Hand-over after the visit to the equipment supplier

The customer kits out training schools for reconnaissance and rescue crews, and sells each craft inside a complete course package. They want an electric observation quadcopter with a three-axis ball camera slung underneath, 150 a year.

What they need:

- 30 minutes in hover, landing with a fifth of the charge left. The schools charge six-cell lithium packs, 22.2 V, and plan on 660 W in hover.
- Lift of at least 1.5 times its own weight, held as long as a gust lasts.
- No more than 5 kg ready to fly. With propellers on it must stand inside a circle of 1.4 m and under a shelf 380 mm high.
- The camera pans at least 100 degrees each way. It must hold a level picture anywhere from the horizon to straight down while the craft tilts 30 degrees in any direction.
- The camera block is theirs and fixed: body 26 wide, 32 high and 50 deep, lens 25 across standing 12 out, 80 g, 12 V. Four posts 3.1 mm high on one side carry M2 threads, on a 40 x 24 mm grid.
- It lands on grass and gravel. The ball stays 25 mm off level ground, and one foot must take 40 N sideways at the ground.
- Outdoor use from -10 to 50 °C.
- Pupils crash. The camera unit has to come off whole with hand tools, and a bent arm must be replaceable at a bench without scrapping the rest.

On our side: we are a small-series mechanical workshop. At this volume nothing may need a mould of its own, and we can neither laminate carbon fibre nor machine it.

**Design reasoning**

**What sets the rotors**

Half the weight will be battery, so I start there. A 20 Ah six-cell pack holds 22.2 × 20 = 444 Wh and weighs 2 kg. Half an hour at 660 W takes 330 Wh and leaves 26 %. Four motors at 146 g and four propellers at 24 g add 0.7 kg. I allow 1.6 kg for the structure, camera and electronics, so I work with 4.3 kg, or 10.5 N a rotor in hover.

For one thrust, the power goes down as the propeller grows. A 17 inch propeller sweeps 0.146 m², and its ideal hover power is 57 W, 229 W for all four. So 660 W allows an overall efficiency of 35 %. With 15 inch the draw rises to 660 × 17/15 = 748 W, which breaks the power target and leaves 16 % in the pack. With 20 inch the power falls, but the torque for the same thrust rises by 20/17. I estimate 0.25 N m a rotor in hover at 17 inch, still to be tested. The motor I have in mind is rated at 0.45 N m, so it would hold 1.8 times the weight with 17 inch and only 1.5 times with 20 inch. I take 17 inch.

The motor is a bought 6206 outrunner of 380 KV in direct drive. At its 24 A limit it gives 24 × 9.55/380 = 0.6 N m. The motors stand 395 mm from the centre. Neighbouring propellers then clear each other by 559 - 432 = 127 mm, and the span over opposite tips is 790 + 432 = 1,222 mm.

**Arms that can be bent and replaced**

Arms cut in one piece with the hub plates would save clamps, but a crash would scrap the hub. Folding arms would put a hinge where the bending is greatest, and the 1.4 m circle doesn't ask for them. I choose a straight tube per arm, clamped at radii 105 and 127 between two hub plates.

Carbon is out, so the tube is 7075-T6 aluminium, 15.875 mm with a 0.9 mm wall. My load case is twice the weight, 21 N a rotor. At the outer root clamp that gives 21 × 268 = 5.6 N m. The section there has lost 2.2 mm at top and bottom to the cross bolt, and works at 46 MPa. The motor rises 1.6 mm. A foot's 40 N is worse: 9.5 N m and 78 MPa, or some 230 at the hole, against a yield of about 500.

Between clamps 22 mm apart, the moment becomes 256 N on the inner one and 277 N on the outer. Two M2.5 bolts drawn to 0.35 N m hold each clamp with about 1,400 N. M2 cross bolts stop the tube from twisting.

The hub plates are 1.52 mm sheet, cut by laser, 27 mm apart. The clamps are milled on their sides from flat bar, so that one contour gives the whole profile, and are then drilled in a jig. The covers, tray and gimbal shells are sintered from nylon powder, which needs no tool and allows ribs, ducts and bosses in one piece.

**Battery above, camera below**

The pack could hang beside or above the camera. Beside it, it blocks the view. Above it, the legs grow by the pack's 64 mm, and 40 N at a foot would load the leg's stud with 11.5 N m. The joint tips over at 12 at the latest: 3 N m of tightening gives some 3 kN, on a saddle 4 mm either side of the stud. So the pack lies crosswise on top, in a tray, and the stud sees 40 × 0.223 = 8.9 N m.

Each leg is a bought 5 mm carbon rod, which comes cut to length. At 40 N it is stressed to 40 × 169/12.3 = 550 MPa where it leaves its socket, and springs back. A screw through the arm's wall keeps the leg from turning about the tube.

**The ball**

The camera sits between a pitch motor and an idler bearing. Half the camera's width is 13 mm, and then come 3.1 for its posts, 1.9 for the cradle, 16 for the motor and 4 for the yoke's cheek: 38 mm before any encoder or cable. A ball of 96 mm closes over that.

A level roll axis would need an arm that goes back behind the ball and down to its centre. I slant the axis 45 degrees up and back instead, so that the roll motor sits close beside the yaw motor and a short hollow beam joins them. This costs travel. Roll turns 55 degrees each way, and sin 55° × sin 45° levels a bank of 35 degrees. At a bank of 30 the slant also swings the picture sideways by 35 degrees, which yaw must give back. Yaw has 150 each way, so 115 remain. Pitch goes from 90 up to 125 down; straight down at 30 degrees of tilt takes 120.

All three axes use the same direct-drive motor, rated 0.08 N m and 0.12 at peak, because gears would bring play into the picture. If the whole 0.4 kg that turns in yaw hung 6 mm off the axis at 30 degrees of tilt, it would need 0.012 N m. A ball of about 180 g, 1 mm out of balance, asks 0.002 N m of pitch. Each motor has two 686 bearings, preloaded by a spring washer, on a hollow shaft that takes the cables. Six bellows dampers, each rated for 100 g, carry the gimbal, and two slack ties catch it if they pull out.

**Current and cables**

Hover takes 30 A; at 1.5 times the weight it is about 30 × 1.5^1.5 = 55 A. An anti-spark plug, 8 AWG leads with 70 A lugs and a distribution board feed four 40 A speed controllers, which lie in the hub in line with the arms. Three phase wires run inside each tube, and printed guides keep them off the cut edges. The compass goes in the tail, away from the battery leads at the front.

**Building and mending**

Each arm is built complete with motor and leg collar. Its root bolts find their holes in the bottom plate, one nut holds it, and its phase wires are soldered and lacquered. Then the top plate closes the hub. The boards stay reachable through a 92 x 76 mm hatch, which the battery tray shuts on a foam gasket. The camera unit hangs on four M2 screws. With these out it drops 50 mm on folded leads, and three plugs free it.

**Check against the brief**

- Endurance: 26 % left after 30 minutes if hover keeps to 660 W, and less at -10 °C; to be tested. A fifth is left only if the pack gives 330/0.8 = 413 Wh, 93 % of its rating, and a pack as cold as that misses it. In frost it must start warm and wear the jacket of 5 mm foam that comes in the craft's box, drawn over the strap down to the tray's rim; how warm has to be tested. The jacket (not in the model yet) is slit in front for the leads, and hook-and-loop tape inside its top holds it to the strap.
- Hover at 660 W: to be tested.
- Lift of 1.5 times the weight: 1.8 times at rated torque by estimate, and 1.6 within the lower current limit given below; to be tested, also with only a fifth of the charge left, when the voltage is lower.
- Mass: met at 4.3 of 5 kg by estimate.
- Circle and height: met, 1,222 of 1,400 mm and about 331 of 380 mm over the strap, or 336 with the jacket on.
- Pan: met, 150 degrees level and 115 at a 30 degree bank (100 asked).
- Level picture at 30 degrees of tilt: met in travel, 35 degrees of bank and 125 down.
- Camera block: met; it fits the ball, its furthest corner 36 mm out in a 46 mm shell, and its four screws run in slots for balancing.
- Ground clearance: met, 78 - 48 = 30 mm, against 25.
- Grass and gravel: to be tested; if the 7.5 mm feet sink, they need wider soles.
- 40 N at a foot: to be tested. The rod bears it on paper (550 of over 1,000 MPa), but the stud's joint starts to gap below 8.9 N m, and the locating screw bears on a 0.9 mm wall with up to 9.5/0.0075 = 1,270 N. Before release both must be worked out, or given a wider seat and a second screw.
- -10 to 50 °C: to be tested.
- Camera unit off with hand tools: met, but the craft must be lifted, since the unit drops further than the ball's clearance.
- Arm replaced at a bench: met, with the top plate off, a soldering iron and fresh lacquer.
- No moulds or carbon work: met; our own parts are cut, machined or sintered, and carbon parts are bought finished.

Some weak spots stay open. The fixed legs cross the picture at some pan angles, and the propellers can at full tilt; the customer must still agree to both, or the legs must fold and the craft tilt less while filming. The side and tail vents are open for the speed controllers' heat, so this is no craft for driving rain unless they get hoods; I have to ask if the schools need that. A shower can still catch it in the air and short a board, so the distribution board and speed controllers are coated with protective lacquer, all but their contacts and heat sinks. The whole craft still needs a spray test, since the flight controller has only its case; resoldering an arm means renewing the lacquer there. With 20 A to each speed controller and the gimbal at its limit, the pack would give about 83 A, above the lugs' 70 A and the pack's 80 A fuse. A blown fuse would drop the craft on whoever is below, so each speed controller is set to draw no more than 16 A from the pack: that makes 83 - 4 × 4 = 67 A, and 1.6 times the weight takes 30 × 1.6^1.5 = 61 A. No craft leaves the workshop until this limit is set, the lacquer is on and the jacket is in its box. The pack also hides part of the satellite receiver's sky; if too few satellites remain, it needs a mast.

design.py (build123d, millimetres) builds the pieces and their assembly, and ends with product, the parts list, where each made piece names the folder of its shop programs. Its other words: bodies: what moves as one, the first standing still; joins: how the copies of a body hold; joints: a tree, each at 0 in the pose drawn; cables: drawn only; order: each copy with the way it comes from, and how far; show: about six seconds of the product at work; yearly: how many are made in a year; spec: the ratings, loads, sizes and flows of such a product; drives: what moves each axis; balances: it walks, flies, swims or balances; tolerances: datums, sizes and fits that matter, by piece. Part 1 of 4:

FILE: design.py
"""Observation quadcopter with a three-axis ball camera. The nose points to -y; the feet stand on z = 0."""
import math

from build123d import *


# ---------------------------------------------------------------- holes and screws
CLEAR = {2: 2.2, 2.5: 2.7, 3: 3.4}  # clearance holes by thread
WASHERS = {2: (2.2, 5, 0.3), 2.5: (2.7, 6, 0.5), 4: (4.3, 9, 0.8)}  # bore, outside, thickness
LIMITER_D, INSERT_D, INSERT_L = {2: 3.2, 2.5: 4}, {2: 3, 2.5: 3.5}, 4  # metal sleeves that take a screw's squeeze off the nylon, and heat-set inserts
TAPPER_CLEAR, TAPPER_PILOT, TAPPER_HEAD, TAPPER_BOSS = 2.5, 1.75, 4.7, 6  # 2.2 thread-forming screws
SMALL_CLEAR, SMALL_PILOT, SMALL_HEAD = 2, 1.35, 3.6  # 1.7 thread-forming screws
PRINT_PLAY, BOND, LEAD_IN = 0.2, 0.05, 0.3
SEAT_PRESS, JOURNAL_BOND, SHAFT_PRESS = 0.015, 0.02, 0.025  # bearing seats N7; bonded journals; ground shafts in reamed bores
SHEET, THIN_SHEET, CRADLE_T = 1.52, 0.91, 1.9  # stock gauges

# ---------------------------------------------------------------- arms
ARM_Z, ARM_ANGLES, MOTOR_R = 238, (-45, 45, 135, 225), 395
TUBE_D, TUBE_WALL, TUBE_FROM, TUBE_TO = 15.875, 0.9, 100, 425
GUIDE_RIM, GUIDE_PLUG, GUIDE_WEB, GUIDE_POST, PHASE_D, PHASE_Y = 0.8, 2.5, 1.2, 4.2, 2.4, 3.7
INNER_CLAMP_R, OUTER_CLAMP_R, CLAMP_PITCH = 105, 127, 50
MOTOR_CLAMP_RS = (MOTOR_R - CLAMP_PITCH / 2, MOTOR_R + CLAMP_PITCH / 2)
ROOT_CLAMP_RS, ROOT_HEAD_HOLE = (INNER_CLAMP_R, OUTER_CLAMP_R), 4.4
CROSS_BOLT_RS = ROOT_CLAMP_RS + MOTOR_CLAMP_RS
CLAMP_W, CLAMP_T, CLAMP_H, CLAMP_GAP, CLAMP_CORNER, BOLT_PITCH = 28, 5, 13.5, 0.4, 1.5, 22
CAP_EAR, CAP_RING, CAP_H, EAR_BLEND = 7.5, 10.7, 10.4, 1.7
MOUNT_L, MOUNT_D, MOUNT_H, MOUNT_T, MOUNT_RAIL, MOUNT_HOLE, MOUNT_BLEND = 56, 42, 5.5, 2, 6, 12, 5

# ---------------------------------------------------------------- rotor motors, which are bought whole and balanced; heights from the underside of the feet
MOTOR_Z = ARM_Z + CLAMP_H + MOUNT_H
FOOT_PCD, FOOT_H, FOOT_GAP = 32, 1.4, 15
FOOT_HOLES = [(FOOT_PCD / 2 * math.cos(math.radians(a)), FOOT_PCD / 2 * math.sin(math.radians(a))) for a in (45, 135, 225, 315)]
BASE_D, BASE_FLANGE, BASE_STEP_D, BASE_H = 42, 6, 28, 15
STATOR_D, STATOR_BORE, STATOR_Z, STATOR_H, STATOR_SLOTS, COIL_RISE = 62, 26, 8.2, 5.6, 24, 1.2
OUTLET_W, OUTLET_H, OUTLET_R, LEAD_Z, LOOP_R = 10, 3.4, 36, 4, 451  # the phase wires are potted in a tongue until they are past the bell, and loop into the tube
BELL_D, BELL_BORE, BELL_Z, BELL_FLOOR, BELL_RIM, BELL_TOP = 70, 67.6, 7, 16.5, 17.8, 20.5
BELL_SPOKES, SPOKE_W, WINDOW_R, WINDOW_CORNER, WINDOW_SILL = 6, 6, 14, 3.5, 15.2
MAGNET_Z, MAGNET_H, MAGNET_POLES, LINER, AIR_GAP = 7.5, 7, 28, 1, 0.3
SHAFT_D, SHAFT_END, SHAFT_TOP, BELL_HUB_Z, BELL_PCD, BELL_HUB_D = 5, 2, 33, 15.3, 12, 25
BELL_HOLES = [(BELL_PCD / 2 * math.cos(math.radians(a)), BELL_PCD / 2 * math.sin(math.radians(a))) for a in (45, 135, 225, 315)]
ADAPTER_SEAT, ADAPTER_SINK_D = 3.8, 6.4  # counterbores for M3 cap screws
ADAPTER_D, ADAPTER_H, PROP_PCD, PROP_BORE, PROP_HUB_D, PROP_HUB_T, PROP_CAP_D, PROP_CAP_T = 24, 7, 18, 4, 26, 4, 25, 2
PROP_HOLES = [(PROP_PCD / 2, 0), (0, PROP_PCD / 2), (-PROP_PCD / 2, 0), (0, -PROP_PCD / 2)]
PROP_Z = BELL_TOP + ADAPTER_H
PROP_ANGLES, PROP_HANDS = (-62, 33, 46, 12), (-1, 1, -1, 1)  # hand 1 turns anticlockwise from above
# Blade of 17 x 5.8 inch: radius, chord, pitch angle, leading edge ahead and up, thickness
BLADE = [(11.5, 12, 0, 6, -0.2, 3.4), (18, 16, 2, 8, -0.1, 3.5), (27, 19, 8, 9, 0.8, 3.4), (40, 26, 16, 10.5, 2.2, 3.3), (54, 35, 19, 12.5, 3.3, 3.1),
         (70, 42, 18.5, 14.5, 3.7, 2.9), (90, 45, 15.5, 15, 3.5, 2.7), (114, 42, 12.5, 14.5, 3.2, 2.4), (144, 36, 10, 12.5, 3, 2.1),
         (174, 29, 7.5, 10, 3.3, 1.7), (196, 21, 7, 7, 4.1, 1.3), (209, 14, 6.5, 4, 4.7, 1), (216, 6, 6, 0, 5, 0.7)]

# ---------------------------------------------------------------- legs, heights from the arm's axis
LEG_R, COLLAR_W, COLLAR_PITCH, SADDLE_T, SADDLE_EAR, SADDLE_W, SADDLE_H = 233, 32, 27, 8, 7, 21, 15
STRAP_EAR, STRAP_RING, STRAP_RISE, STRAP_H = 4.5, 10.4, 1.2, 11.3
SOCKET_L, SOCKET_STUD, SOCKET_STUD_L, SOCKET_DEPTH = 54, 5, 6.5, 35
SOCKET_FLATS = 11  # for the spanner that draws the stud to 3 N m
SOCKET_SHAPE = [(8.6, 0), (8.6, 1), (12.4, 3.5), (12.4, 5), (10, 8), (10, 18), (9, 20), (9, 42), (10, 43), (10, 53.5), (9, SOCKET_L)]  # diameter, down
ROD_D, TIP_D, TIP_L, TIP_SOLE, RUBBER_GRIP = 5, 7.5, 14, 3, 0.4
ROD_L = ARM_Z - SADDLE_H - SOCKET_L + SOCKET_DEPTH - TIP_SOLE

# ---------------------------------------------------------------- hub
FLOOR_Z, CEILING_Z = ARM_Z - CLAMP_H, ARM_Z + CLAMP_H
HUB_UNDER, HUB_OVER = FLOOR_Z - SHEET, CEILING_Z + SHEET
HUB_X, HUB_Y, NOSE_X, LOBE_W, LOBE_R, PLATE_CORNER = 68, 91, 50, 30, 131, 2  # plan
COVER_WALL, END_RETURN, SIDE_HALF = 1.8, 17, 44
END_BOSSES, SIDE_BOSSES = [(x, -86) for x in (-45, 45)], [(63.5, y) for y in (-40, 40)]
COVER_SCREWS = [(s * x, s * y) for s in (1, -1) for x, y in END_BOSSES + SIDE_BOSSES]
VENT_W, VENT_H, VENT_PITCH, SIDE_VENTS, TAIL_VENTS = 3, 13, 7, 9, 10
STANDOFF_D, STANDOFF_TAP, STANDOFFS = 6.35, 8, [(x, y) for x in (-58, 58) for y in (-26, 26)]
SNOUT_W, SNOUT_H, SNOUT_L, SENSOR_Z = 43, 21, 9, ARM_Z - 0.5
SENSOR_FACE, SENSOR_BODY, SENSOR_SCREWS, LENS_D, LENS_PITCH = (42, 19, 2), (30, 14, 24), [(-18.5, -7), (18.5, 7)], 7, 9
HATCH, GASKET_W, GASKET_T = (92, 76), 4, 3  # the boards come out here; the tray shuts it, and squeezes the foam by a third
BOTTOM_WINDOWS = [(-52, 0, 18, 34), (52, 0, 18, 34), (0, -52, 34, 20), (-25, 74, 18, 20), (25, 74, 18, 20)]
WINDOW_RADIUS, CABLE_SLOT, GROMMET_WALL = 5, (0, 23.5, 22, 8), 0.8

# ---------------------------------------------------------------- electronics in the hub
PDB_FLATS, PDB_T, PDB_LIFT, PDB_HOLES = 74, 1.6, 5, [(x, y) for x in (-31, 31) for y in (-11, 11)]
PDB_Z = FLOOR_Z + PDB_LIFT
PDB_TOP, PDB_EDGE = PDB_Z + PDB_T, PDB_FLATS / 2
XT30 = (10, 5.2, 10, 6, 12, 5, 1.9)  # width, height, body, nose, plug, pin pitch, pin hole
PIN_SETBACK, PIN_L, PLUG_GRIP = 8, 2.6, 0.01
TERMINALS, TERMINAL_W, TERMINAL_H, TERMINAL_TAP, TERMINAL_PITCH, TERMINAL_HOLE = [(-7, -30), (7, -30)], 10, 6, 5.5, 4.43, 1.85  # plus and minus, REDCUBE M4
LUG_T, LUG_BARREL_D, LUG_NECK, LUG_L, LUG_AXIS = 1.2, 8.5, 9, 20, 3.6  # 8 AWG ring lug, measured over its shrink sleeve
LUG_ANGLES, LUG_RUNS, CUP_ANGLES = (240, 260), (9, 13), (240, 210)  # the lugs point apart; the minus lead's bow holds its lug away from the plus terminal
INLET_LEAD_D = 6.3  # 8 AWG in silicone
PDB_OUTLETS = {"controller": -1, "radio": -10.7, "gimbal": 10.1}  # sockets along the rear edge
POST_D, POST_H, DECK_W, DECK_L = 5, 10, 70, 40
DECK_Z = PDB_TOP + POST_H
FC_SIZE, FC_H, FC_PAD, FC_PAD_T, FC_PAD_PITCH = 38, 8.5, 10, 1.5, 24
FC_Z = DECK_Z + THIN_SHEET + FC_PAD_T
ESC_R, ESC_SIZE, ESC_SCREW_PITCH, ESC_PADS = 79, (30, 20, 11), 20, 10
RECEIVER_AT, RECEIVER_SIZE = (28, -70), (24, 16, 7)
COMPASS_Y, COMPASS_SIZE = 80, (16, 12, 4)  # in the tail, away from the pack's leads
RADIO_Y, RADIO_SIZE, RADIO_SCREW_PITCH, UNIT_TAP = 6, (33, 24, 9), 20, 4.5

# ---------------------------------------------------------------- battery, plug and satellite receiver
TRAY_L, TRAY_W, TRAY_H, TRAY_FLOOR, TRAY_WALL, TRAY_FOOT, TRAY_FOOT_D, TRAY_CORNER = 186, 84, 11, 2, 2, 2, 11, 3
TRAY_Z = HUB_OVER + TRAY_FOOT
TRAY_SINK_D, TRAY_BAR_W, TRAY_BAR_RISE, TRAY_SLOT = 6.6, 10, 1, 3
RIB_T, RIB_X, RIB_Y, RIB_LEAD_IN, PACK_PLAY = 3, 70, 22, (1.5, 2.5), 1.5
PAD_L, PAD_W, PAD_T, PAD_Y, PAD_HOLE = 162, 21, 1.5, 22, 7.5
BATTERY_L, BATTERY_W, BATTERY_H, BATTERY_EDGE, BATTERY_SHOULDER = 170, 70, 64, 5, 14
BATTERY_Z = TRAY_Z + TRAY_FLOOR + PAD_T
BAND_W, BAND_T, BAND_ARCH, BAND_LAP = 20, 1.5, 3, 5
PLUG_AT, PLUG_BASE, PLUG_BODY, PLUG_NOSE, PLUG_PINS, PLUG_SCREW_PITCH, PLUG_CUP = (-24, -70), (32, 13, 12), (21, 10.5, 18), (18, 8, 8), 11, 26, 6
EAR_H, CUP_DROP = 10.5, 9  # the seats of the socket's and the receiver's screws; how far the solder cups reach into the hub
GNSS_AT, GNSS_CASE, GNSS_PATCH, GNSS_PATCH_CORNER, GNSS_SCREW_PITCH = (14, -70), (30, 30, EAR_H), (24, 24, 8.5), 6, 25
BALANCE_AT, BALANCE_PLUG = (76, 295), (16, 5, 7)

# ---------------------------------------------------------------- antenna pod
POD_Y, POD_W, POD_L, POD_H, POD_WALL, POD_SCREWS = -80, 55, 20, 21, 3, [(-6, -5), (6, -5)]
ANTENNA_X, ANTENNA_DROP, ANTENNA_SPLAY, ANTENNA_D, ANTENNA_L = 20.7, 14.5, 30, 8.4, 98
SMA_THREAD, SMA_PITCH, SMA_HOLE, SMA_NUT_T, SMA_L = 6.35, 0.706, 6.5, 1.6, 9.5  # SMA bulkhead socket, 1/4-36
COAX_X, COAX_DROP, COAX_HOLE = 11, 5, 4

# ---------------------------------------------------------------- gimbal mount
GIMBAL_Y, PEDESTAL_W, PEDESTAL_L, PEDESTAL_H, PEDESTAL_WALL, PEDESTAL_CORNER = 11, 50, 39, 20, 1.8, 4
PEDESTAL_FLANGE, PEDESTAL_SCREWS = (63, 51, 2), [(x, y) for x in (-20.5, 20.5) for y in (-15, 15)]
CASE_W, CASE_L, CASE_H, CASE_WALL, CASE_POST, CASE_BLOCK = 70, 59, 19, 1.8, 4, (22.5, 16.5)
CASE_SCREWS = [(x, y) for x in (-27.5, 27.5) for y in (-21.5, 21.5)]
CASE_Z = HUB_UNDER - PEDESTAL_H - SHEET - CASE_H
END_COVER, END_SCREW_Y, END_SCREW_Z, TYPE_PLATE = (56, 17), 21, 15.5, (36, 16)
TENON_X, TENON_W, TENON_L, TENON_DEPTH, END_WALL = 28, 6, 6.4, 7, 1.6
TENONS, CASE_LID_SCREWS = ([(s * TENON_X, t * y) for s in (-1, 1) for t in (-1, 1)] for y in (END_SCREW_Y, 27.2))
CASE_CABLE_HOLE, CASE_SKIRT_D, LID_WINDOW = 16, 38, (36, 48)
DRIVER_ARMS, DRIVER_T, DRIVER_LIFT, DRIVER_HOLE = ((64, 31), (43, 53)), 1.6, 4, 9
DRIVER_SCREWS = [(x, y) for x in (-18, 18) for y in (-23, 23)]
DRIVER_SOCKETS = {"yaw motor": (-27.5, -9), "roll motor": (-27.5, 0), "pitch motor": (-27.5, 9), "yaw angle": (27.5, -10), "roll angle": (27.5, 0),
                  "pitch angle": (27.5, 10), "camera": (2, -22.5), "video": (-6.2, -21.5), "radio": (-11.6, -21.5), "supply": (-7.5, 22.5), "command": (6.5, 22.5)}
DAMPER_X, DAMPER_D, DAMPER_WAIST, DAMPER_NECK, DAMPER_H, DAMPER_HEAD, DAMPER_BORE = 42, 14, 11.5, 7, 12, 2.2, 4
DAMPERS = [(s * DAMPER_X, y) for s in (-1, 1) for y in (-20, 0, 20)]
DAMPER_PLATE_W, UPPER_L, LOWER_L, LOWER_WAIST, LOWER_BAY, DAMPER_CORNER, UPPER_HOLE = 98, 58, 54, 47, 66, 7, 51
TIE_W, TIE_T, TIE_SPAN, TIE_BOW, TIE_HOLE = 2.5, 1, 11, 4, 3.6
UPPER_Z = CASE_Z - CASE_POST - SHEET
LOWER_Z = UPPER_Z - DAMPER_H - SHEET
YAW_STOP_R, YAW_LUG_R, YAW_LUG_HALF, YAW_LUG_H = 20.5, 21, 21.5, 6.3

# ---------------------------------------------------------------- gimbal motor, heights from the rotor's face
GM_D, GM_BORE, GM_FLOOR, GM_SKIRT, GM_FLANGE, GM_FACE, GM_SPIGOT_D, GM_SPIGOT = 33.5, 31.5, 3, 12.5, 13, 16, 16, 17
GM_STATOR_D, GM_STATOR_BORE, GM_STATOR_Z, GM_STATOR_H, GM_SLOTS, GM_POLES, GM_STEP_D = 26.4, 15.5, 5.2, 6, 12, 14, 17.5
GM_BEARING = (6, 13, 5, 8.2)  # 686
GM_BEARING_ZS, GM_WAIST, GM_SHIM, GM_CLIP = (4, GM_SPIGOT - GM_BEARING[2]), 11.6, (8, 0.5), (5, 11, 0.7)
GM_BOSS_D, GM_BOSS, GM_SHAFT_BORE, GM_HEAD_D, GM_SHAFT_END, GM_SHAFT_TOP, GM_MAGNET = 10, 1.2, 4, 9, -2, 21.3, (14, 3)
GM_SPRING = (8.5, 0.2, 1.3)  # outside, thickness, free height; each motor's shim is picked from 0.2 to 0.8, so that it sits 1 high and presses with 7 N
GM_WALL, GM_STATOR_R, GM_ROTOR_R, GM_LEAD_R, GM_LEAD_ANGLE, GM_LEAD_HOLE = 4, 12.5, 11, 12, 30, 3
GM_SCREW_ANGLES = (90, 210, 330)
GM_STATOR_HOLES, GM_ROTOR_HOLES = ([(r * math.cos(math.radians(a)), r * math.sin(math.radians(a))) for a in GM_SCREW_ANGLES] for r in (GM_STATOR_R, GM_ROTOR_R))
GM_LEAD = (GM_LEAD_R * math.cos(math.radians(GM_LEAD_ANGLE)), GM_LEAD_R * math.sin(math.radians(GM_LEAD_ANGLE)))
ENCODER_D, ENCODER_HOLE, ENCODER_T, ENCODER_SOCKET_R = 31, GM_MAGNET[0] + 0.8, 1, 11.9  # the JST SH socket's plug clears the turning magnet
ENCODER_Z = GM_FACE + GM_WALL
YAW_Z = LOWER_Z - GM_FACE
NECK_D, NECK_HEAD_D, NECK_BORE, NECK_FLARE, NECK_H = 34.5, 46, 31.6, (6, 9), 14.5

# ---------------------------------------------------------------- gimbal arm, yoke and ball; heights from the ball's centre
BALL_Z, BALL_AHEAD, BALL_R, BALL_WALL, YAW_POSE, ROLL_SLANT, PITCH_POSE = 78, 6, 48, 1.6, 54, 45, 22
YAW_BARREL_D, YAW_BARREL_Z, YAW_BARREL_TOP, BARREL_BORE, BARREL_WALL, LID_T, LID_SCREWS = 39, 57, 78.5, 34.3, 1.8, 1.5, [(-14, 2), (14, 2)]
YAW_SEAT = YAW_Z - BALL_Z
ROLL_FACE, ROLL_BARREL_D, ROLL_BARREL_FROM, ROLL_BARREL_TO, ROLL_SCREW_SEAT = 55, 37.5, 57.5, 84.5, 80
BRIDGE_W, BRIDGE_EDGE, BRIDGE_BACK = 26, 3, [(10, 78.5), (26, 76.3), (41, 72.3)]
YAW_TRAVEL, ROLL_TRAVEL, PITCH_UP, PITCH_DOWN, OVERRUN = 150, 55, 90, 125, 2  # yaw and roll each way, pitch from level; lugs meet this far past the travel; the slanted roll axis levels a bank of 35
ROLL_LUG_HALF, ROLL_LUG_H, ROLL_LUG_ROOT = 14, 6, 5.5
YOKE_IN, YOKE_OUT, YOKE_W, YOKE_END, YOKE_HUB_D, GROOVE_W, GROOVE_R = 49, 53.5, 22, 42, 35, 5.6, 51.7
DUCT_FLOOR, DUCT_ANGLES, CUP_SCREW_SINK = 0.9, (55, 73), 5.6
CHEEK_X, CHEEK_T, CHEEK_R, NOTCH_Z = 34, GM_WALL, 25.3, 22.5
PITCH_FACE = CHEEK_X - GM_FACE
DRUM_HALF, CAP_FROM, CAP_SCREW_R, CAP_SEAT, CAP_RINGS, CAP_RING_W, CAP_RING_DEPTH = 27.7, 28.5, 22, 1.2, (23, 11), 1.2, 0.4
CAP_SCREWS = [(CAP_SCREW_R * math.cos(math.radians(a)), CAP_SCREW_R * math.sin(math.radians(a))) for a in (45, 135, 225, 315)]
WINDOW_D, WINDOW_T, WINDOW_FACE, WINDOW_LEDGE = 33, 1.5, 45, 2
DRUM_END, DRUM_BOSS_D, PITCH_LUG_RS, PITCH_LUG_HALF, PITCH_LUG_H = 3, 18, (17, 25), 10, 5.3
IDLER_BODY_D, IDLER_FLANGE_D, IDLER_FLANGE, IDLER_SCREW_R, IDLER_PAD, IDLER_PAD_D, IDLER_FLOAT = 8, 32, 4.5, 7.5, 2, 21, 0.65
CRADLE_D, CRADLE_SCREWS, CRADLE_SLOT = 72, [(y, z) for y in (-16, 16) for z in (-27.5, 27.5)], 4
CAMERA_BODY, CAMERA_BACK, CAMERA_LENS, CAMERA_SCREWS = (26, 50, 32), 29, (25, 12), [(y, z) for y in (-18, 22) for z in (-12, 12)]
IMU_SIZE = (14, 14, 3)


# ================================================================ features shared by many pieces
def disc(d, z0, z1, mode=Mode.ADD):
    """A round boss or hole from z0 to z1, at each current location."""
    with Locations((0, 0, (z0 + z1) / 2)):
        Cylinder(d / 2, abs(z1 - z0), mode=mode)


def hole(d, z0, z1):
    disc(d, z0, z1, Mode.SUBTRACT)


def slab(w, l, z0, z1, corner=0, at=(0, 0), mode=Mode.ADD):
    """A block of w by l from z0 to z1, with upright corners rounded."""
    with BuildSketch(Plane.XY.offset(z0)) as plan:
        with Locations(at):
            RectangleRounded(w, l, corner) if corner else Rectangle(w, l)
    extrude(plan.sketch, z1 - z0, mode=mode)


def outline(points, plane=Plane.XY, radius=0):
    """A sketch through the points, with its corners rounded."""
    turning = sum(a[0] * b[1] - b[0] * a[1] for a, b in zip(points, points[1:] + points[:1]))
    with BuildSketch(plane) as shape:
        Polygon(*(points if turning > 0 else points[::-1]), align=None)
        if radius:
            fillet(shape.vertices(), radius)
    return shape.sketch


def lathe_section(points):
    """Half a section, from pairs of diameter and height."""
    return outline([(d / 2, z) for d, z in points], Plane.XZ)


def polar(r, angle):
    return r * math.cos(math.radians(angle)), r * math.sin(math.radians(angle))


def sector(r0, r1, middle, half, plane):
    """A sketch of part of a ring."""
    with BuildSketch(plane) as shape:
        with BuildLine():
            arcs = [CenterArc((0, 0), r, middle - half, 2 * half) for r in (r0, r1)]
            Line(arcs[0] @ 0, arcs[1] @ 0)
            Line(arcs[0] @ 1, arcs[1] @ 1)
        make_face()
    return shape.sketch


def on_arms(r, across=0):
    """The same place on all four arms, in plan."""
    return [(Vector(r, across).rotate(Axis.Z, a).X, Vector(r, across).rotate(Axis.Z, a).Y) for a in ARM_ANGLES]


# ================================================================ arms
def make_arm_tube():
    """Along x from the craft's centre. Cross bolts and the leg's locating screw keep the clamps from twisting."""
    with BuildPart() as tube:
        with BuildSketch(Plane.YZ.offset(TUBE_FROM)):
            Circle(TUBE_D / 2)
            Circle(TUBE_D / 2 - TUBE_WALL, mode=Mode.SUBTRACT)
        extrude(amount=TUBE_TO - TUBE_FROM)
        with Locations(*[(r, 0) for r in CROSS_BOLT_RS]):
            hole(CLEAR[2], -TUBE_D, TUBE_D)
        with Locations((LEG_R, 0)):
            hole(CLEAR[2.5], 0, TUBE_D)
    return tube.part


GUIDE_POSTS = sorted({r - TUBE_FROM for r in ROOT_CLAMP_RS} | {TUBE_TO - r for r in MOTOR_CLAMP_RS})


def make_wire_guide():
    """Goes into either end of a tube, along +x. Its posts sheathe the cross bolts, and its head keeps the phase wires off the cut edge."""
    bore = TUBE_D - 2 * TUBE_WALL - 2 * PRINT_PLAY
    with BuildPart() as guide:
        slab(GUIDE_POSTS[-1], GUIDE_WEB, -bore / 4, bore / 4, at=(GUIDE_POSTS[-1] / 2, 0))
        with Locations(*[(x, 0) for x in GUIDE_POSTS]):
            disc(GUIDE_POST, -bore / 2, bore / 2)
        with Locations(Plane.YZ):
            disc(bore, 0, TUBE_TO - TUBE_FROM, Mode.INTERSECT)
            disc(bore, 0, GUIDE_PLUG)
            disc(TUBE_D, -GUIDE_RIM, 0)
        with BuildSketch(Plane.YZ):
            with GridLocations(2 * PHASE_Y, 0, 2, 1):
                SlotOverall(2 * (PHASE_D + 2 * PRINT_PLAY), PHASE_D + 2 * PRINT_PLAY, rotation=90)
        extrude(amount=GUIDE_PLUG, both=True, mode=Mode.SUBTRACT)
        with Locations(*[(x, 0) for x in GUIDE_POSTS]):
            hole(CLEAR[2] + PRINT_PLAY, -bore, bore)
    return guide.part


def clamp_profile(wide, high, ear=None, ring=None, rise=0, foot=None):
    """Half a tube clamp above the tube's axis, seen along the tube. Above its ears it has a round back of radius ring, or a foot of that width."""
    with BuildSketch(Plane.YZ) as profile:
        Rectangle(wide, 2 * (ear or high))
        if ring:
            with Locations((0, rise)):
                Circle(ring)
        if foot:
            Rectangle(foot, 2 * high)
        Rectangle(wide, 2 * high, mode=Mode.INTERSECT)
        with Locations((0, CLAMP_GAP)):
            Rectangle(2 * wide, 2 * high, align=(Align.CENTER, Align.MAX), mode=Mode.SUBTRACT)
        if ear:
            fillet([v for v in profile.vertices() if abs(v.Y - ear) < 0.01 and abs(v.X) < wide / 2 - 0.1], EAR_BLEND)
        Circle(TUBE_D / 2, mode=Mode.SUBTRACT)
    return profile.sketch


def clamp(profile, thick, pitch, side_hole, middle_hole):
    """The gap between two halves lets their bolts, drawn to 0.35 N m (0.2 at the legs), squeeze the tube."""
    box = profile.bounding_box()
    with BuildPart() as half:
        extrude(profile, thick / 2, both=True)
        slab(thick, box.size.Y, 0, box.max.Z, CLAMP_CORNER, mode=Mode.INTERSECT)
        with GridLocations(0, pitch, 1, 2):
            hole(side_hole, 0, box.max.Z)
        hole(middle_hole, 0, box.max.Z)
    return half.part


def half_profile():
    return clamp_profile(CLAMP_W, CLAMP_H)


def cap_profile():
    return clamp_profile(CLAMP_W, CAP_H, CAP_EAR, CAP_RING)


def strap_profile():
    return clamp_profile(COLLAR_W, STRAP_H, STRAP_EAR, STRAP_RING, STRAP_RISE)


def saddle_profile():
    return clamp_profile(COLLAR_W, SADDLE_H, SADDLE_EAR, foot=SADDLE_W)


def make_clamp_half():
    return clamp(half_profile(), CLAMP_T, BOLT_PITCH, CLEAR[2.5], CLEAR[2])


def make_root_clamp():
    """The lower half at the hub. Its middle hole is tapped, so that the cross bolt holds both halves on the arm before this goes into the hub."""
    return clamp(half_profile(), CLAMP_T, BOLT_PITCH, CLEAR[2.5], 2)


def make_clamp_cap():
    return clamp(cap_profile(), CLAMP_T, BOLT_PITCH, CLEAR[2.5], CLEAR[2])


def make_leg_strap():
    return clamp(strap_profile(), CLAMP_T, COLLAR_PITCH, CLEAR[2.5], 2.5)


def make_leg_saddle():
    return clamp(saddle_profile(), SADDLE_T, COLLAR_PITCH, 2.5, SOCKET_STUD)


def mount_plan():
    with BuildSketch() as plan:
        RectangleRounded(MOUNT_L, CLAMP_W, CLAMP_CORNER)
        Circle(MOUNT_D / 2)
        fillet(plan.vertices().filter_by(lambda v: abs(v.X) < MOUNT_D / 2 and abs(abs(v.Y) - CLAMP_W / 2) < 0.01), MOUNT_BLEND)
    return plan.sketch


def make_motor_mount():
    """A plate on two rails, which stand on the clamps; the motor screws' heads lie between the rails."""
    with BuildPart() as mount:
        extrude(mount_plan(), MOUNT_H)
        slab(MOUNT_L - 2 * MOUNT_RAIL, 2 * MOUNT_D, 0, MOUNT_H - MOUNT_T, mode=Mode.SUBTRACT)
        hole(MOUNT_HOLE, 0, MOUNT_H)
        with Locations(*FOOT_HOLES):
            hole(CLEAR[3], 0, MOUNT_H)
        with GridLocations(CLAMP_PITCH, BOLT_PITCH, 2, 2):
            hole(CLEAR[2.5], 0, MOUNT_H)
        with GridLocations(CLAMP_PITCH, 0, 2, 1):
            hole(CLEAR[2], 0, MOUNT_H)
    return mount.part


# ================================================================ rotor motors
def make_motor_base():
    """The motor's fixed part, with four feet and the wires' outlet."""
    section = [(BASE_D, 0), (BASE_D, BASE_FLANGE - 0.5), (BASE_D - 1, BASE_FLANGE), (BASE_STEP_D, BASE_FLANGE), (BASE_STEP_D, STATOR_Z),
               (STATOR_BORE, STATOR_Z), (STATOR_BORE, BASE_H), (SHAFT_D + BOND, BASE_H), (SHAFT_D + BOND, 0)]
    with BuildPart() as base:
        revolve(lathe_section(section), Axis.Z)
        slab(FOOT_GAP, 2 * BASE_D, 0, FOOT_H, mode=Mode.SUBTRACT)
        slab(2 * BASE_D, FOOT_GAP, 0, FOOT_H, mode=Mode.SUBTRACT)
        slab(OUTLET_R - BASE_STEP_D / 2, OUTLET_W, LEAD_Z - OUTLET_H / 2, LEAD_Z + OUTLET_H / 2, 1, at=(OUTLET_R / 2 + BASE_STEP_D / 4, 0))
        with Locations(*FOOT_HOLES):
            hole(3, 0, BASE_FLANGE)
    return base.part


def bell_window(reach=BELL_D * 0.7):
    """The corners of the opening between two spokes, which lies about +x."""
    half = 180 / BELL_SPOKES
    apex = SPOKE_W / 2 / math.sin(math.radians(half))
    near, far = ((x - apex) * math.tan(math.radians(half)) for x in (WINDOW_R, reach))
    return [(WINDOW_R, -near), (reach, -far), (reach, far), (WINDOW_R, near)]


def make_motor_bell():
    """The motor's turning part: a cup with six spokes, which draw air through the windings, and a shaft whose top centres adapter and propeller."""
    pilot, ledge = PROP_BORE - BOND, MAGNET_Z + MAGNET_H
    section = [(BELL_D, BELL_Z), (BELL_D, BELL_RIM), (BELL_HUB_D, BELL_TOP), (pilot, BELL_TOP), (pilot, SHAFT_TOP - 0.4), (pilot - 0.8, SHAFT_TOP), (0, SHAFT_TOP),
               (0, SHAFT_END), (SHAFT_D, SHAFT_END), (SHAFT_D, BELL_HUB_Z), (BELL_HUB_D, BELL_HUB_Z), (BELL_HUB_D, BELL_FLOOR), (BELL_BORE - 1, BELL_FLOOR),
               (BELL_BORE - 1, ledge), (BELL_BORE, ledge), (BELL_BORE, BELL_Z)]
    with BuildPart() as bell:
        revolve(lathe_section(section), Axis.Z)
        for k in range(BELL_SPOKES):
            plane = Plane.XY.offset(WINDOW_SILL).rotated((0, 0, k * 360 / BELL_SPOKES))
            extrude(outline(bell_window(), plane, WINDOW_CORNER), BELL_TOP, mode=Mode.SUBTRACT)
        with Locations(*BELL_HOLES):
            hole(3, BELL_HUB_Z, BELL_TOP)
    return bell.part


def make_propeller_adapter():
    """Stays on the motor by four sunk screws of its own, and takes the propeller's screws in threads of its own."""
    with BuildPart() as adapter:
        disc(ADAPTER_D, 0, ADAPTER_H)
        hole(PROP_BORE, 0, ADAPTER_H)
        chamfer([e for e in adapter.edges().group_by(Axis.Z)[0] if e.radius < PROP_BORE], LEAD_IN)
        with Locations(*BELL_HOLES):
            hole(CLEAR[3], 0, ADAPTER_SEAT)
            hole(ADAPTER_SINK_D, ADAPTER_SEAT, ADAPTER_H)
        with Locations(*PROP_HOLES):
            hole(3, 0, ADAPTER_H)
    return adapter.part


def make_propeller_cap():
    with BuildPart() as cap:
        disc(PROP_CAP_D, 0, PROP_CAP_T)
        hole(PROP_BORE + 0.1, 0, PROP_CAP_T)
        with Locations(*PROP_HOLES):
            hole(CLEAR[3], 0, PROP_CAP_T)
    return cap.part


def wound_stator(d, bore, z, high, slots, yoke, rise):
    """A toothed stack of laminations with a coil on each tooth."""
    coil_from, coil_to = bore / 2 + yoke, d / 2 - 1
    coil_w = 0.85 * math.tau * coil_from / slots
    with BuildPart() as stator:
        with BuildSketch(Plane.XY.offset(z)):
            Circle(d / 2)
            Circle(d / 2 - 1.2, mode=Mode.SUBTRACT)
            with PolarLocations(d / 2, slots, 180 / slots):
                Rectangle(4, 1.4, mode=Mode.SUBTRACT)
            Circle(coil_from + 0.3)
            Circle(bore / 2, mode=Mode.SUBTRACT)
        extrude(amount=high)
        with BuildSketch(Plane.XY.offset(z - rise)):
            with PolarLocations((coil_from + coil_to) / 2, slots):
                RectangleRounded(coil_to - coil_from, coil_w, 0.6)
        extrude(amount=high + 2 * rise)
    return stator.part


def magnet_ring(d, bore, z, high, poles):
    """A steel liner with its magnets."""
    with BuildPart() as ring:
        with BuildSketch(Plane.XY.offset(z)):
            Circle(d / 2 - LINER)
            with PolarLocations(d / 2 - LINER, poles):
                Rectangle(6, 1, mode=Mode.SUBTRACT)
            Circle(bore / 2, mode=Mode.SUBTRACT)
        extrude(amount=high)
        with BuildSketch(Plane.XY.offset(z)):
            Circle(d / 2)
            Circle(d / 2 - LINER - 0.05, mode=Mode.SUBTRACT)
        extrude(amount=high)
    return ring.part


def make_motor_stator():
    return wound_stator(STATOR_D, STATOR_BORE, STATOR_Z, STATOR_H, STATOR_SLOTS, 7, COIL_RISE)


def make_motor_magnet_ring():
    return magnet_ring(BELL_BORE, STATOR_D + 2 * AIR_GAP, MAGNET_Z, MAGNET_H, MAGNET_POLES)


def blade_section(r, chord, angle, ahead, up, thick, hand, side):
    """A thin cambered aerofoil across one blade."""
    def point(t, face):
        camber = 0.16 * chord * t * (1 - t) * min(1, r / 70)
        skin = face * (thick * 1.3 * math.sqrt(t) * (1 - t) + 0.15 * t)
        back, rise = t * chord, camber + skin
        c, s = math.cos(math.radians(angle)), math.sin(math.radians(angle))
        return side * r, side * hand * (ahead - back * c - rise * s), up - back * s + rise * c
    stations = (1, 0.7, 0.4, 0.2, 0.07, 0.015)
    points = [point(t, 1) for t in stations] + [point(0, 0)] + [point(t, -1) for t in stations[::-1]]
    with BuildLine() as foil:
        Spline(*points)
        Line(points[-1], points[0])
    return Face(foil.wire())


def propeller(hand):
    with BuildPart() as prop:
        disc(PROP_HUB_D, -PROP_HUB_T / 2, PROP_HUB_T / 2)
        for side in (1, -1):
            loft([blade_section(*row, hand, side) for row in BLADE])
        hole(PROP_BORE, -PROP_HUB_T, PROP_HUB_T)
        with Locations(*PROP_HOLES):
            hole(CLEAR[3], -PROP_HUB_T, PROP_HUB_T)
    return prop.part


def make_propeller_ccw():
    return propeller(1)


def make_propeller_cw():
    return propeller(-1)


# ================================================================ legs
STUD_RELIEF = (3.9, 1.3)  # diameter, width


def make_leg_socket():
    """Screws into the saddle down to its shoulder; the rod is bonded in."""
    stud = [(0, SOCKET_STUD_L), (SOCKET_STUD, SOCKET_STUD_L), (SOCKET_STUD, STUD_RELIEF[1]), STUD_RELIEF, (STUD_RELIEF[0], 0)]
    with BuildPart() as socket:
        revolve(lathe_section(stud + [(d, -down) for d, down in SOCKET_SHAPE] + [(0, -SOCKET_L)]), Axis.Z)
        slab(2 * SOCKET_FLATS, SOCKET_FLATS, -SOCKET_L, SOCKET_STUD_L, mode=Mode.INTERSECT)
        hole(ROD_D + 0.1, -SOCKET_L, SOCKET_DEPTH - SOCKET_L)
    return socket.part


def make_leg_rod():
    with BuildPart() as rod:
        disc(ROD_D, 0, ROD_L)
    return rod.part


def make_foot():
    with BuildPart() as foot:
        disc(TIP_D, 0, TIP_L)
        fillet(foot.edges().sort_by(Axis.Z)[0], 3)
        chamfer(foot.edges().sort_by(Axis.Z)[-1], 0.8)
        hole(ROD_D - RUBBER_GRIP, TIP_SOLE, TIP_L)
    return foot.part


# ================================================================ hub
def hub_plan():
    """A cross with a lobe under each arm."""
    shift = LOBE_W / math.sqrt(2)
    tips = [on_arms(LOBE_R, s * LOBE_W / 2)[1] for s in (-1, 1)]
    quarter = [(HUB_X, HUB_X - shift), *tips, (NOSE_X, NOSE_X + shift), (NOSE_X, HUB_Y)]
    half = quarter + [(-x, y) for x, y in quarter[::-1]]
    return outline(half + [(-x, -y) for x, y in half], radius=PLATE_CORNER)


def hub_plate(windows, holes):
    """holes: lists of places by diameter, besides those that both plates have."""
    clamp_bolts = [p for r in (INNER_CLAMP_R, OUTER_CLAMP_R) for s in (-1, 1) for p in on_arms(r, s * BOLT_PITCH / 2)]
    shared = [(CLEAR[2.5], clamp_bolts + STANDOFFS), (TAPPER_CLEAR, COVER_SCREWS)]
    with BuildPart() as plate:
        with BuildSketch():
            add(hub_plan())
            for x, y, w, l in windows:
                with Locations((x, y)):
                    RectangleRounded(w, l, min(WINDOW_RADIUS, l / 3), mode=Mode.SUBTRACT)
            for d, places in shared + holes:
                with Locations(*places):
                    Circle(d / 2, mode=Mode.SUBTRACT)
        extrude(amount=SHEET)
    return plate.part


ESC_SCREWS = [p for s in (-1, 1) for p in on_arms(ESC_R + s * ESC_SCREW_PITCH / 2)]
PLUG_SCREWS = [(PLUG_AT[0] + s * PLUG_SCREW_PITCH / 2, PLUG_AT[1]) for s in (-1, 1)]
GNSS_HOLES = [(s * GNSS_SCREW_PITCH / 2, s * GNSS_SCREW_PITCH / 2) for s in (-1, 1)]
GNSS_SCREWS = [(GNSS_AT[0] + x, GNSS_AT[1] + y) for x, y in GNSS_HOLES]
RADIO_SCREWS = [(s * RADIO_SCREW_PITCH / 2, RADIO_Y) for s in (-1, 1)]
ROOT_BOLTS = [p for r in ROOT_CLAMP_RS for p in on_arms(r)]
GNSS_LEAD = (GNSS_AT[0], GNSS_AT[1] + 8)
HANGER_SCREWS = [(x, GIMBAL_Y + y) for x, y in PEDESTAL_SCREWS] + [(x, POD_Y + y) for x, y in POD_SCREWS]


def make_top_plate():
    plug_window = (*PLUG_AT, PLUG_PINS + PLUG_CUP + 2, PLUG_CUP + 2)
    return hub_plate([(0, 0, *HATCH), plug_window], [(CLEAR[2.5], PLUG_SCREWS + GNSS_SCREWS), (ROOT_HEAD_HOLE, ROOT_BOLTS), (9, [GNSS_LEAD])])


def make_bottom_plate():
    return hub_plate(BOTTOM_WINDOWS + [CABLE_SLOT], [(CLEAR[2.5], PDB_HOLES), (CLEAR[2], ESC_SCREWS + RADIO_SCREWS + ROOT_BOLTS), (TAPPER_CLEAR, HANGER_SCREWS)])


def make_hatch_gasket():
    with BuildPart() as gasket:
        slab(HATCH[0] + 2 * GASKET_W, HATCH[1] + 2 * GASKET_W, 0, GASKET_T, WINDOW_RADIUS + GASKET_W)
        slab(*HATCH, 0, GASKET_T, WINDOW_RADIUS, mode=Mode.SUBTRACT)
    return gasket.part


def make_slot_grommet():
    """Lines the slot through which the gimbal's and the radio's leads leave the hub."""
    w, l = CABLE_SLOT[2:]
    with BuildPart() as grommet:
        slab(w, l, 0, SHEET, l / 3)
        for z in (-GROMMET_WALL, SHEET):
            slab(w + 2 * GROMMET_WALL, l + 2 * GROMMET_WALL, z, z + GROMMET_WALL, l / 3 + GROMMET_WALL)
        slab(w - 2 * GROMMET_WALL, l - 2 * GROMMET_WALL, -GROMMET_WALL, SHEET + GROMMET_WALL, l / 3 - GROMMET_WALL, mode=Mode.SUBTRACT)
    return grommet.part


def make_standoff():
    with BuildPart() as standoff:
        disc(STANDOFF_D, 0, 2 * CLAMP_H)
        hole(2.5, 0, STANDOFF_TAP)
        hole(2.5, 2 * CLAMP_H - STANDOFF_TAP, 2 * CLAMP_H)
    return standoff.part


COVER_HALF = CLAMP_H + SHEET  # the covers hide the plates' edges; their z counts from the arms' axis
NOSE_FRONT = HUB_Y + PRINT_PLAY + COVER_WALL


def end_cover_shell():
    """A wall round the end of the plates, with two posts that stand between them."""
    with BuildPart() as shell:
        slab(2 * (NOSE_X + NOSE_FRONT - HUB_Y), 2 * NOSE_FRONT, -COVER_HALF, COVER_HALF, PLATE_CORNER)
        slab(2 * (NOSE_X + PRINT_PLAY), 2 * (HUB_Y + PRINT_PLAY), -COVER_HALF, COVER_HALF, 0.5, mode=Mode.SUBTRACT)
        slab(4 * NOSE_X, END_RETURN, -COVER_HALF, COVER_HALF, at=(0, END_RETURN / 2 - NOSE_FRONT), mode=Mode.INTERSECT)
        for x, y in END_BOSSES:
            slab(TAPPER_BOSS + 5, TAPPER_BOSS + 5, -CLAMP_H, CLAMP_H, 2.5, at=(x + math.copysign(1, x), y - 1))
        with Locations(*END_BOSSES):
            hole(TAPPER_PILOT, -CLAMP_H, CLAMP_H)
    return shell.part


def make_nose_housing():
    face = Plane.XZ.offset(NOSE_FRONT).shift_origin((0, -NOSE_FRONT, SENSOR_Z - ARM_Z))
    with BuildPart() as nose:
        add(end_cover_shell())
        with BuildSketch(face):
            RectangleRounded(SNOUT_W, SNOUT_H, 1.5)
        extrude(amount=SNOUT_L)
        with BuildSketch(face):
            Rectangle(SENSOR_BODY[0] + 3 * PRINT_PLAY, SENSOR_BODY[1] + 3 * PRINT_PLAY)
        extrude(amount=SNOUT_L, both=True, mode=Mode.SUBTRACT)
        with Locations(face):
            with Locations(*SENSOR_SCREWS):
                hole(TAPPER_PILOT, SNOUT_L - 7, SNOUT_L)
    return nose.part


def make_tail_cover():
    with BuildPart() as tail:
        add(end_cover_shell())
        with BuildSketch(Plane.XZ.offset(HUB_Y)):
            with GridLocations(VENT_PITCH, 0, TAIL_VENTS, 1):
                SlotOverall(VENT_H, VENT_W, rotation=90)
        extrude(amount=2 * COVER_WALL, mode=Mode.SUBTRACT)
    return tail.part


def make_side_cover():
    with BuildPart() as cover:
        slab(COVER_WALL, 2 * SIDE_HALF, -COVER_HALF, COVER_HALF, at=(HUB_X + PRINT_PLAY + COVER_WALL / 2, 0))
        for x, y in SIDE_BOSSES:
            slab(TAPPER_BOSS + 3, TAPPER_BOSS, -CLAMP_H, CLAMP_H, 1, at=(x + 1.5, y))
        with Locations(*SIDE_BOSSES):
            hole(TAPPER_PILOT, -CLAMP_H, CLAMP_H)
        with BuildSketch(Plane.YZ.offset(HUB_X)):
            with GridLocations(VENT_PITCH, 0, SIDE_VENTS, 1):
                SlotOverall(VENT_H, VENT_W, rotation=90)
        extrude(amount=2 * COVER_WALL, mode=Mode.SUBTRACT)
    return cover.part


def make_nose_sensor():
    """Looks along +z."""
    with BuildPart() as sensor:
        slab(*SENSOR_FACE[:2], 0, SENSOR_FACE[2], 1)
        slab(*SENSOR_BODY[:2], -SENSOR_BODY[2], 0)
        with Locations((-LENS_PITCH / 2, -2.5), (LENS_PITCH / 2, -2.5)):
            hole(LENS_D, 0.8, SENSOR_FACE[2])
            disc(LENS_D - 2, 0.8, 1.5)
        with Locations(*SENSOR_SCREWS):
            hole(TAPPER_CLEAR, 0, SENSOR_FACE[2])
    return sensor.part


# ================================================================ electronics
TERMINAL_PINS = [(i * TERMINAL_PITCH, j * TERMINAL_PITCH) for i in (-1, 0, 1) for j in (-1, 0, 1)]
PDB_PINS = [(p, XT30[6]) for s in (-1, 1) for p in on_arms(PDB_EDGE - PIN_SETBACK, s * XT30[5] / 2)]
PDB_PINS += [((x + dx, y + dy), TERMINAL_HOLE) for x, y in TERMINALS for dx, dy in TERMINAL_PINS]


def make_distribution_board():
    with BuildPart() as board:
        with BuildSketch():
            RegularPolygon(PDB_EDGE, 8, major_radius=False, rotation=22.5)
            with Locations(*PDB_HOLES):
                Circle(CLEAR[2.5] / 2, mode=Mode.SUBTRACT)
            for place, d in PDB_PINS:
                with Locations(place):
                    Circle(d / 2, mode=Mode.SUBTRACT)
        extrude(amount=PDB_T)
    return board.part


def power_socket(w, h, body, nose, _, pitch, pin_hole):
    """A right-angle XT socket that lies on the board; its shoulder is at x = 0 and its keyed nose points along +x."""
    with BuildPart() as socket:
        slab(body, w, 0, h, at=(-body / 2, 0))
        extrude(keyed_nose(w + 2 * PLUG_GRIP, h, 0), nose)
        with Locations((-PIN_SETBACK, -pitch / 2), (-PIN_SETBACK, pitch / 2)):
            disc(pin_hole - 0.3, -PIN_L, 0)
    return socket.part


def keyed_nose(w, h, x):
    y, z0, z1 = w / 2 - 0.7, 0.7, h - 0.7
    return outline([(-y, z0), (y - 1, z0), (y, z0 + 1), (y, z1 - 1), (y - 1, z1), (-y, z1)], Plane.YZ.offset(x))


def power_plug(w, h, body, nose, long, *_):
    with BuildPart() as plug:
        slab(long, w, 0, h, at=(long / 2, 0))
        extrude(keyed_nose(w, h, 0), nose, mode=Mode.SUBTRACT)
    return plug.part


def make_inlet_terminal():
    with BuildPart() as terminal:
        slab(TERMINAL_W + 0.5, TERMINAL_W + 0.5, 0, 1)
        slab(TERMINAL_W, TERMINAL_W, 0, TERMINAL_H)
        with Locations(*TERMINAL_PINS):
            disc(TERMINAL_HOLE - 0.3, -PIN_L, 0)
        hole(4, TERMINAL_H - TERMINAL_TAP, TERMINAL_H)
    return terminal.part


def make_inlet_lug():
    """Crimped on a lead of the battery socket; its barrel points along +x."""
    bore, d, _ = WASHERS[4]
    with BuildPart() as lug:
        disc(d, 0, LUG_T)
        slab(LUG_NECK + 1, LUG_BARREL_D - 1, 0, LUG_T, at=((LUG_NECK + 1) / 2, 0))
        with Locations(Plane.YZ.shift_origin((0, 0, LUG_AXIS))):
            disc(LUG_BARREL_D, LUG_NECK, LUG_L)
        hole(bore, 0, LUG_T)
    return lug.part


def make_controller_deck():
    with BuildPart() as deck:
        with BuildSketch():
            RectangleRounded(DECK_W, DECK_L, 9)
            Circle(FC_PAD_PITCH / 3, mode=Mode.SUBTRACT)
            with Locations(*PDB_HOLES):
                Circle(CLEAR[2.5] / 2, mode=Mode.SUBTRACT)
        extrude(amount=THIN_SHEET)
    return deck.part


def make_controller_pad():
    with BuildPart() as pad:
        slab(FC_PAD, FC_PAD, 0, FC_PAD_T, 1.5)
    return pad.part


def cased(w, l, h, corner=2):
    with BuildPart() as unit:
        slab(w, l, 0, h, corner)
        chamfer(unit.faces().sort_by(Axis.Z)[-1].edges(), 0.6)
    return unit.part


def make_speed_controller():
    """Fins on its inner end, and solder pads for the phase wires on the outer."""
    long, wide, high = ESC_SIZE
    with BuildPart() as esc:
        slab(long, wide, 0, high, 1.5)
        for k in range(-2, 3):
            slab(long, 1.8, high - 2, high, at=(-ESC_PADS, 3.4 * k), mode=Mode.SUBTRACT)
        with GridLocations(ESC_SCREW_PITCH, 0, 2, 1):
            hole(2, 0, UNIT_TAP)
    return esc.part

def make_video_radio():
    """Screwed to the bottom plate on heat-sink paste; the plate takes its 5 W."""
    with BuildPart() as radio:
        add(cased(*RADIO_SIZE))
        with GridLocations(RADIO_SCREW_PITCH, 0, 2, 1):
            hole(2, 0, UNIT_TAP)
    return radio.part


def make_satellite_receiver():
    with BuildPart() as receiver:
        slab(*GNSS_CASE[:2], 0, GNSS_CASE[2], 2)
        slab(*GNSS_PATCH[:2], GNSS_CASE[2], GNSS_CASE[2] + GNSS_PATCH[2], GNSS_PATCH_CORNER)
        with Locations(*GNSS_HOLES):
            hole(CLEAR[2.5], 0, EAR_H)
    return receiver.part


# ================================================================ battery
def pack_rib(plane, side, pack, tray):
    """A rib from the tray's wall toward the pack, with a lead-in."""
    face, wall, (across, down) = pack / 2 + PACK_PLAY, (tray - TRAY_WALL) / 2, RIB_LEAD_IN
    return outline([(side * x, z) for x, z in ((face, TRAY_FLOOR), (wall, TRAY_FLOOR), (wall, TRAY_H), (face + across, TRAY_H), (face, TRAY_H - down))], plane)


def make_battery_tray():
    """Its closed floor covers the hatch. At each end the strap goes down a slot, under a bar and up again; the slots drain the tray."""
    bar, slot = (BATTERY_L - TRAY_BAR_W) / 2, BAND_W + 1.5
    with BuildPart() as tray:
        slab(TRAY_L, TRAY_W, 0, TRAY_H, TRAY_CORNER)
        slab(TRAY_L - 2 * TRAY_WALL, TRAY_W - 2 * TRAY_WALL, TRAY_FLOOR, TRAY_H, 1, mode=Mode.SUBTRACT)
        for s in (-1, 1):
            slab(TRAY_BAR_W, slot + 2 * TRAY_BAR_W, -TRAY_BAR_RISE, 0, at=(s * bar, 0))
            for t in (-1, 1):
                extrude(pack_rib(Plane.YZ.offset(s * RIB_X), t, BATTERY_W, TRAY_W), RIB_T / 2, both=True)
                extrude(pack_rib(Plane.XZ.offset(t * RIB_Y), s, BATTERY_L, TRAY_L), RIB_T / 2, both=True)
                slab(TRAY_SLOT, slot, 0, TRAY_FLOOR, at=(s * bar + t * (TRAY_BAR_W + TRAY_SLOT) / 2, 0), mode=Mode.SUBTRACT)
        with Locations(*STANDOFFS):
            disc(TRAY_FOOT_D, -TRAY_FOOT, 0)
            hole(LIMITER_D[2.5] + PRINT_PLAY, -TRAY_FOOT, TRAY_FLOOR)
            hole(TRAY_SINK_D, 0, TRAY_FLOOR)  # the heads lie below the floor, clear of the pack
    return tray.part


def make_battery_pad():
    """One of two strips beside the strap; a key reaches the tray's screws through its holes."""
    with BuildPart() as pad:
        slab(PAD_L, PAD_W, 0, PAD_T, 4)
        with Locations(*[(x, y - PAD_Y) for x, y in STANDOFFS if y > 0]):
            hole(PAD_HOLE, 0, PAD_T)
    return pad.part


def make_battery():
    with BuildPart() as battery:
        slab(BATTERY_L, BATTERY_W, 0, BATTERY_H)
        fillet(battery.edges().filter_by(Axis.Y).group_by(Axis.Z)[-1].sort_by(Axis.X)[-1], BATTERY_SHOULDER)
        fillet([e for e in battery.edges() if abs(e.center().Y) > 1 or e.center().Z < 1 or e.center().X < 1 - BATTERY_L / 2], BATTERY_EDGE)
    return battery.part


def make_battery_strap():
    """Hook-and-loop webbing; its ends lap on top of the pack. z counts from the pack's underside."""
    x, top, r, shoulder = BATTERY_L / 2, BATTERY_H, BATTERY_EDGE, BATTERY_SHOULDER

    def woven(out):
        """Its way round both of the tray's bars."""
        low = -PAD_T - TRAY_FLOOR - TRAY_BAR_RISE - out
        right = [(x - TRAY_BAR_W - out, -out), (x - TRAY_BAR_W - out, low), (x + out, low)]
        return [(-px, pz) for px, pz in right[::-1]] + right

    with BuildPart() as strap:
        with BuildSketch(Plane.XZ):
            with BuildLine():
                Polyline((-x - BAND_T, top - r), *woven(BAND_T), (x + BAND_T, 10), (x + 5, 14), (x + 5, top - 16))
                Spline((x + 5, top - 16), (x, top - 3), (x - 14, top + 4.5), (20, top + BAND_ARCH + BAND_LAP), (-45, top + 7), (-x + r + 3, top + 3))
                Line((-x + r + 3, top + 3), (-x + r, top + BAND_T))
                RadiusArc((-x + r, top + BAND_T), (-x - BAND_T, top - r), -r - BAND_T)
            make_face()
            with BuildLine():
                Polyline((-x, top - r), *woven(0), (x, top - shoulder))
                RadiusArc((x, top - shoulder), (x - shoulder, top), -shoulder)
                ThreePointArc((x - shoulder, top), (0, top + BAND_ARCH), (-x + r, top))
                RadiusArc((-x + r, top), (-x, top - r), -r)
            make_face(mode=Mode.SUBTRACT)
        extrude(amount=BAND_W / 2, both=True)
    return strap.part


def make_battery_socket():
    """XT90 panel socket; its body carries the live pins through the plate."""
    with BuildPart() as socket:
        slab(*PLUG_BASE[:2], 0, EAR_H, 3)
        slab(PLUG_BODY[0], PLUG_BASE[1], EAR_H, PLUG_BASE[2], 2)
        slab(PLUG_PINS + PLUG_CUP + 1.4, PLUG_CUP + 1.4, -SHEET - 3, 0, 2.6)
        slab(*PLUG_NOSE[:2], PLUG_BASE[2] - PLUG_NOSE[2], PLUG_BASE[2], 2, mode=Mode.SUBTRACT)
        with GridLocations(PLUG_PINS, 0, 2, 1):
            disc(PLUG_CUP, -SHEET - CUP_DROP, 0)
        with GridLocations(PLUG_SCREW_PITCH, 0, 2, 1):
            hole(CLEAR[2.5], 0, EAR_H)
    return socket.part


def make_battery_plug():
    with BuildPart() as plug:
        slab(*PLUG_BODY[:2], 0, PLUG_BODY[2], 2)
        slab(PLUG_NOSE[0] + 2 * PLUG_GRIP, PLUG_NOSE[1] + 2 * PLUG_GRIP, -PLUG_NOSE[2], 0, 2)
        with GridLocations(PLUG_PINS, 0, 2, 1):
            disc(PLUG_CUP + 0.5, PLUG_BODY[2], PLUG_BODY[2] + 6)
    return plug.part


# ================================================================ antennas
def antenna_plane(side):
    """On the pod's slanted face, with z out along the antenna; from the middle of the pod's rim."""
    out = polar(1, -90 + side * ANTENNA_SPLAY)
    return Plane((side * ANTENNA_X, 0, -ANTENNA_DROP), x_dir=(0, 1, 0), z_dir=(out[0], 0, out[1]))


def pod_section(inset):
    slope = math.tan(math.radians(ANTENNA_SPLAY))
    x, low = POD_W / 2 - inset, inset - POD_H
    drop = ANTENNA_DROP - inset / math.cos(math.radians(ANTENNA_SPLAY))
    half = [(x, 0), (x, (x - ANTENNA_X) * slope - drop), (ANTENNA_X + (low + drop) / slope, low)]
    with BuildSketch(Plane.XZ) as section:
        Polygon(*[(-x, z) for x, z in half], *half[::-1], align=None)
        fillet(section.vertices().group_by(Axis.Y)[0], 16 - inset)
        fillet(section.vertices().group_by(Axis.Y)[-2], 4 - inset)
    return section.sketch


def make_antenna_pod():
    with BuildPart() as pod:
        extrude(pod_section(0), POD_L / 2, both=True)
        fillet([e for e in pod.edges() if abs(abs(e.center().Y) - POD_L / 2) < 0.01 and e.center().Z < -1], 2.5)
        extrude(pod_section(POD_WALL), POD_L / 2 - POD_WALL, both=True, mode=Mode.SUBTRACT)
        for x, y in POD_SCREWS:
            slab(TAPPER_BOSS, TAPPER_BOSS + 1, POD_WALL / 2 - POD_H, 0, 2, at=(x, y - 0.5))
        with Locations(*POD_SCREWS):
            hole(TAPPER_PILOT, -10, 0)
        with Locations(antenna_plane(-1), antenna_plane(1)):
            hole(SMA_HOLE, -POD_WALL - 1, 1)
        for s in (-1, 1):  # notches for the coaxial leads
            slab(COAX_HOLE, 2 * POD_WALL + 1, -COAX_DROP - COAX_HOLE / 2, 0, at=(s * COAX_X, POD_L / 2), mode=Mode.SUBTRACT)
    return pod.part


def make_antenna_socket():
    with BuildPart() as socket:
        disc(8, -POD_WALL - 1.5, -POD_WALL)
        disc(3, -POD_WALL - 3, -POD_WALL)
        disc(SMA_THREAD, -POD_WALL, SMA_L - POD_WALL)
    return socket.part


def make_antenna():
    with BuildPart() as antenna:
        revolve(lathe_section([(0, 0), (ANTENNA_D + 0.6, 0), (ANTENNA_D + 0.6, 12), (ANTENNA_D, 14), (ANTENNA_D - 0.8, ANTENNA_L), (0, ANTENNA_L)]), Axis.Z)
        fillet(antenna.edges().sort_by(Axis.Z)[-1], 2.5)
        hole(SMA_THREAD, 0, SMA_L - POD_WALL - SMA_NUT_T)
    return antenna.part


# ================================================================ gimbal mount
CASE_END = CASE_W / 2 - THIN_SHEET
END_SCREWS, TENON_FACE = [(s * END_SCREW_Y, END_SCREW_Z - CASE_H / 2) for s in (-1, 1)], TENON_X + TENON_W / 2 - CASE_END


def end_plane(side):
    return Plane((side * CASE_END, 0, CASE_H / 2), x_dir=(0, side, 0), z_dir=(side, 0, 0))
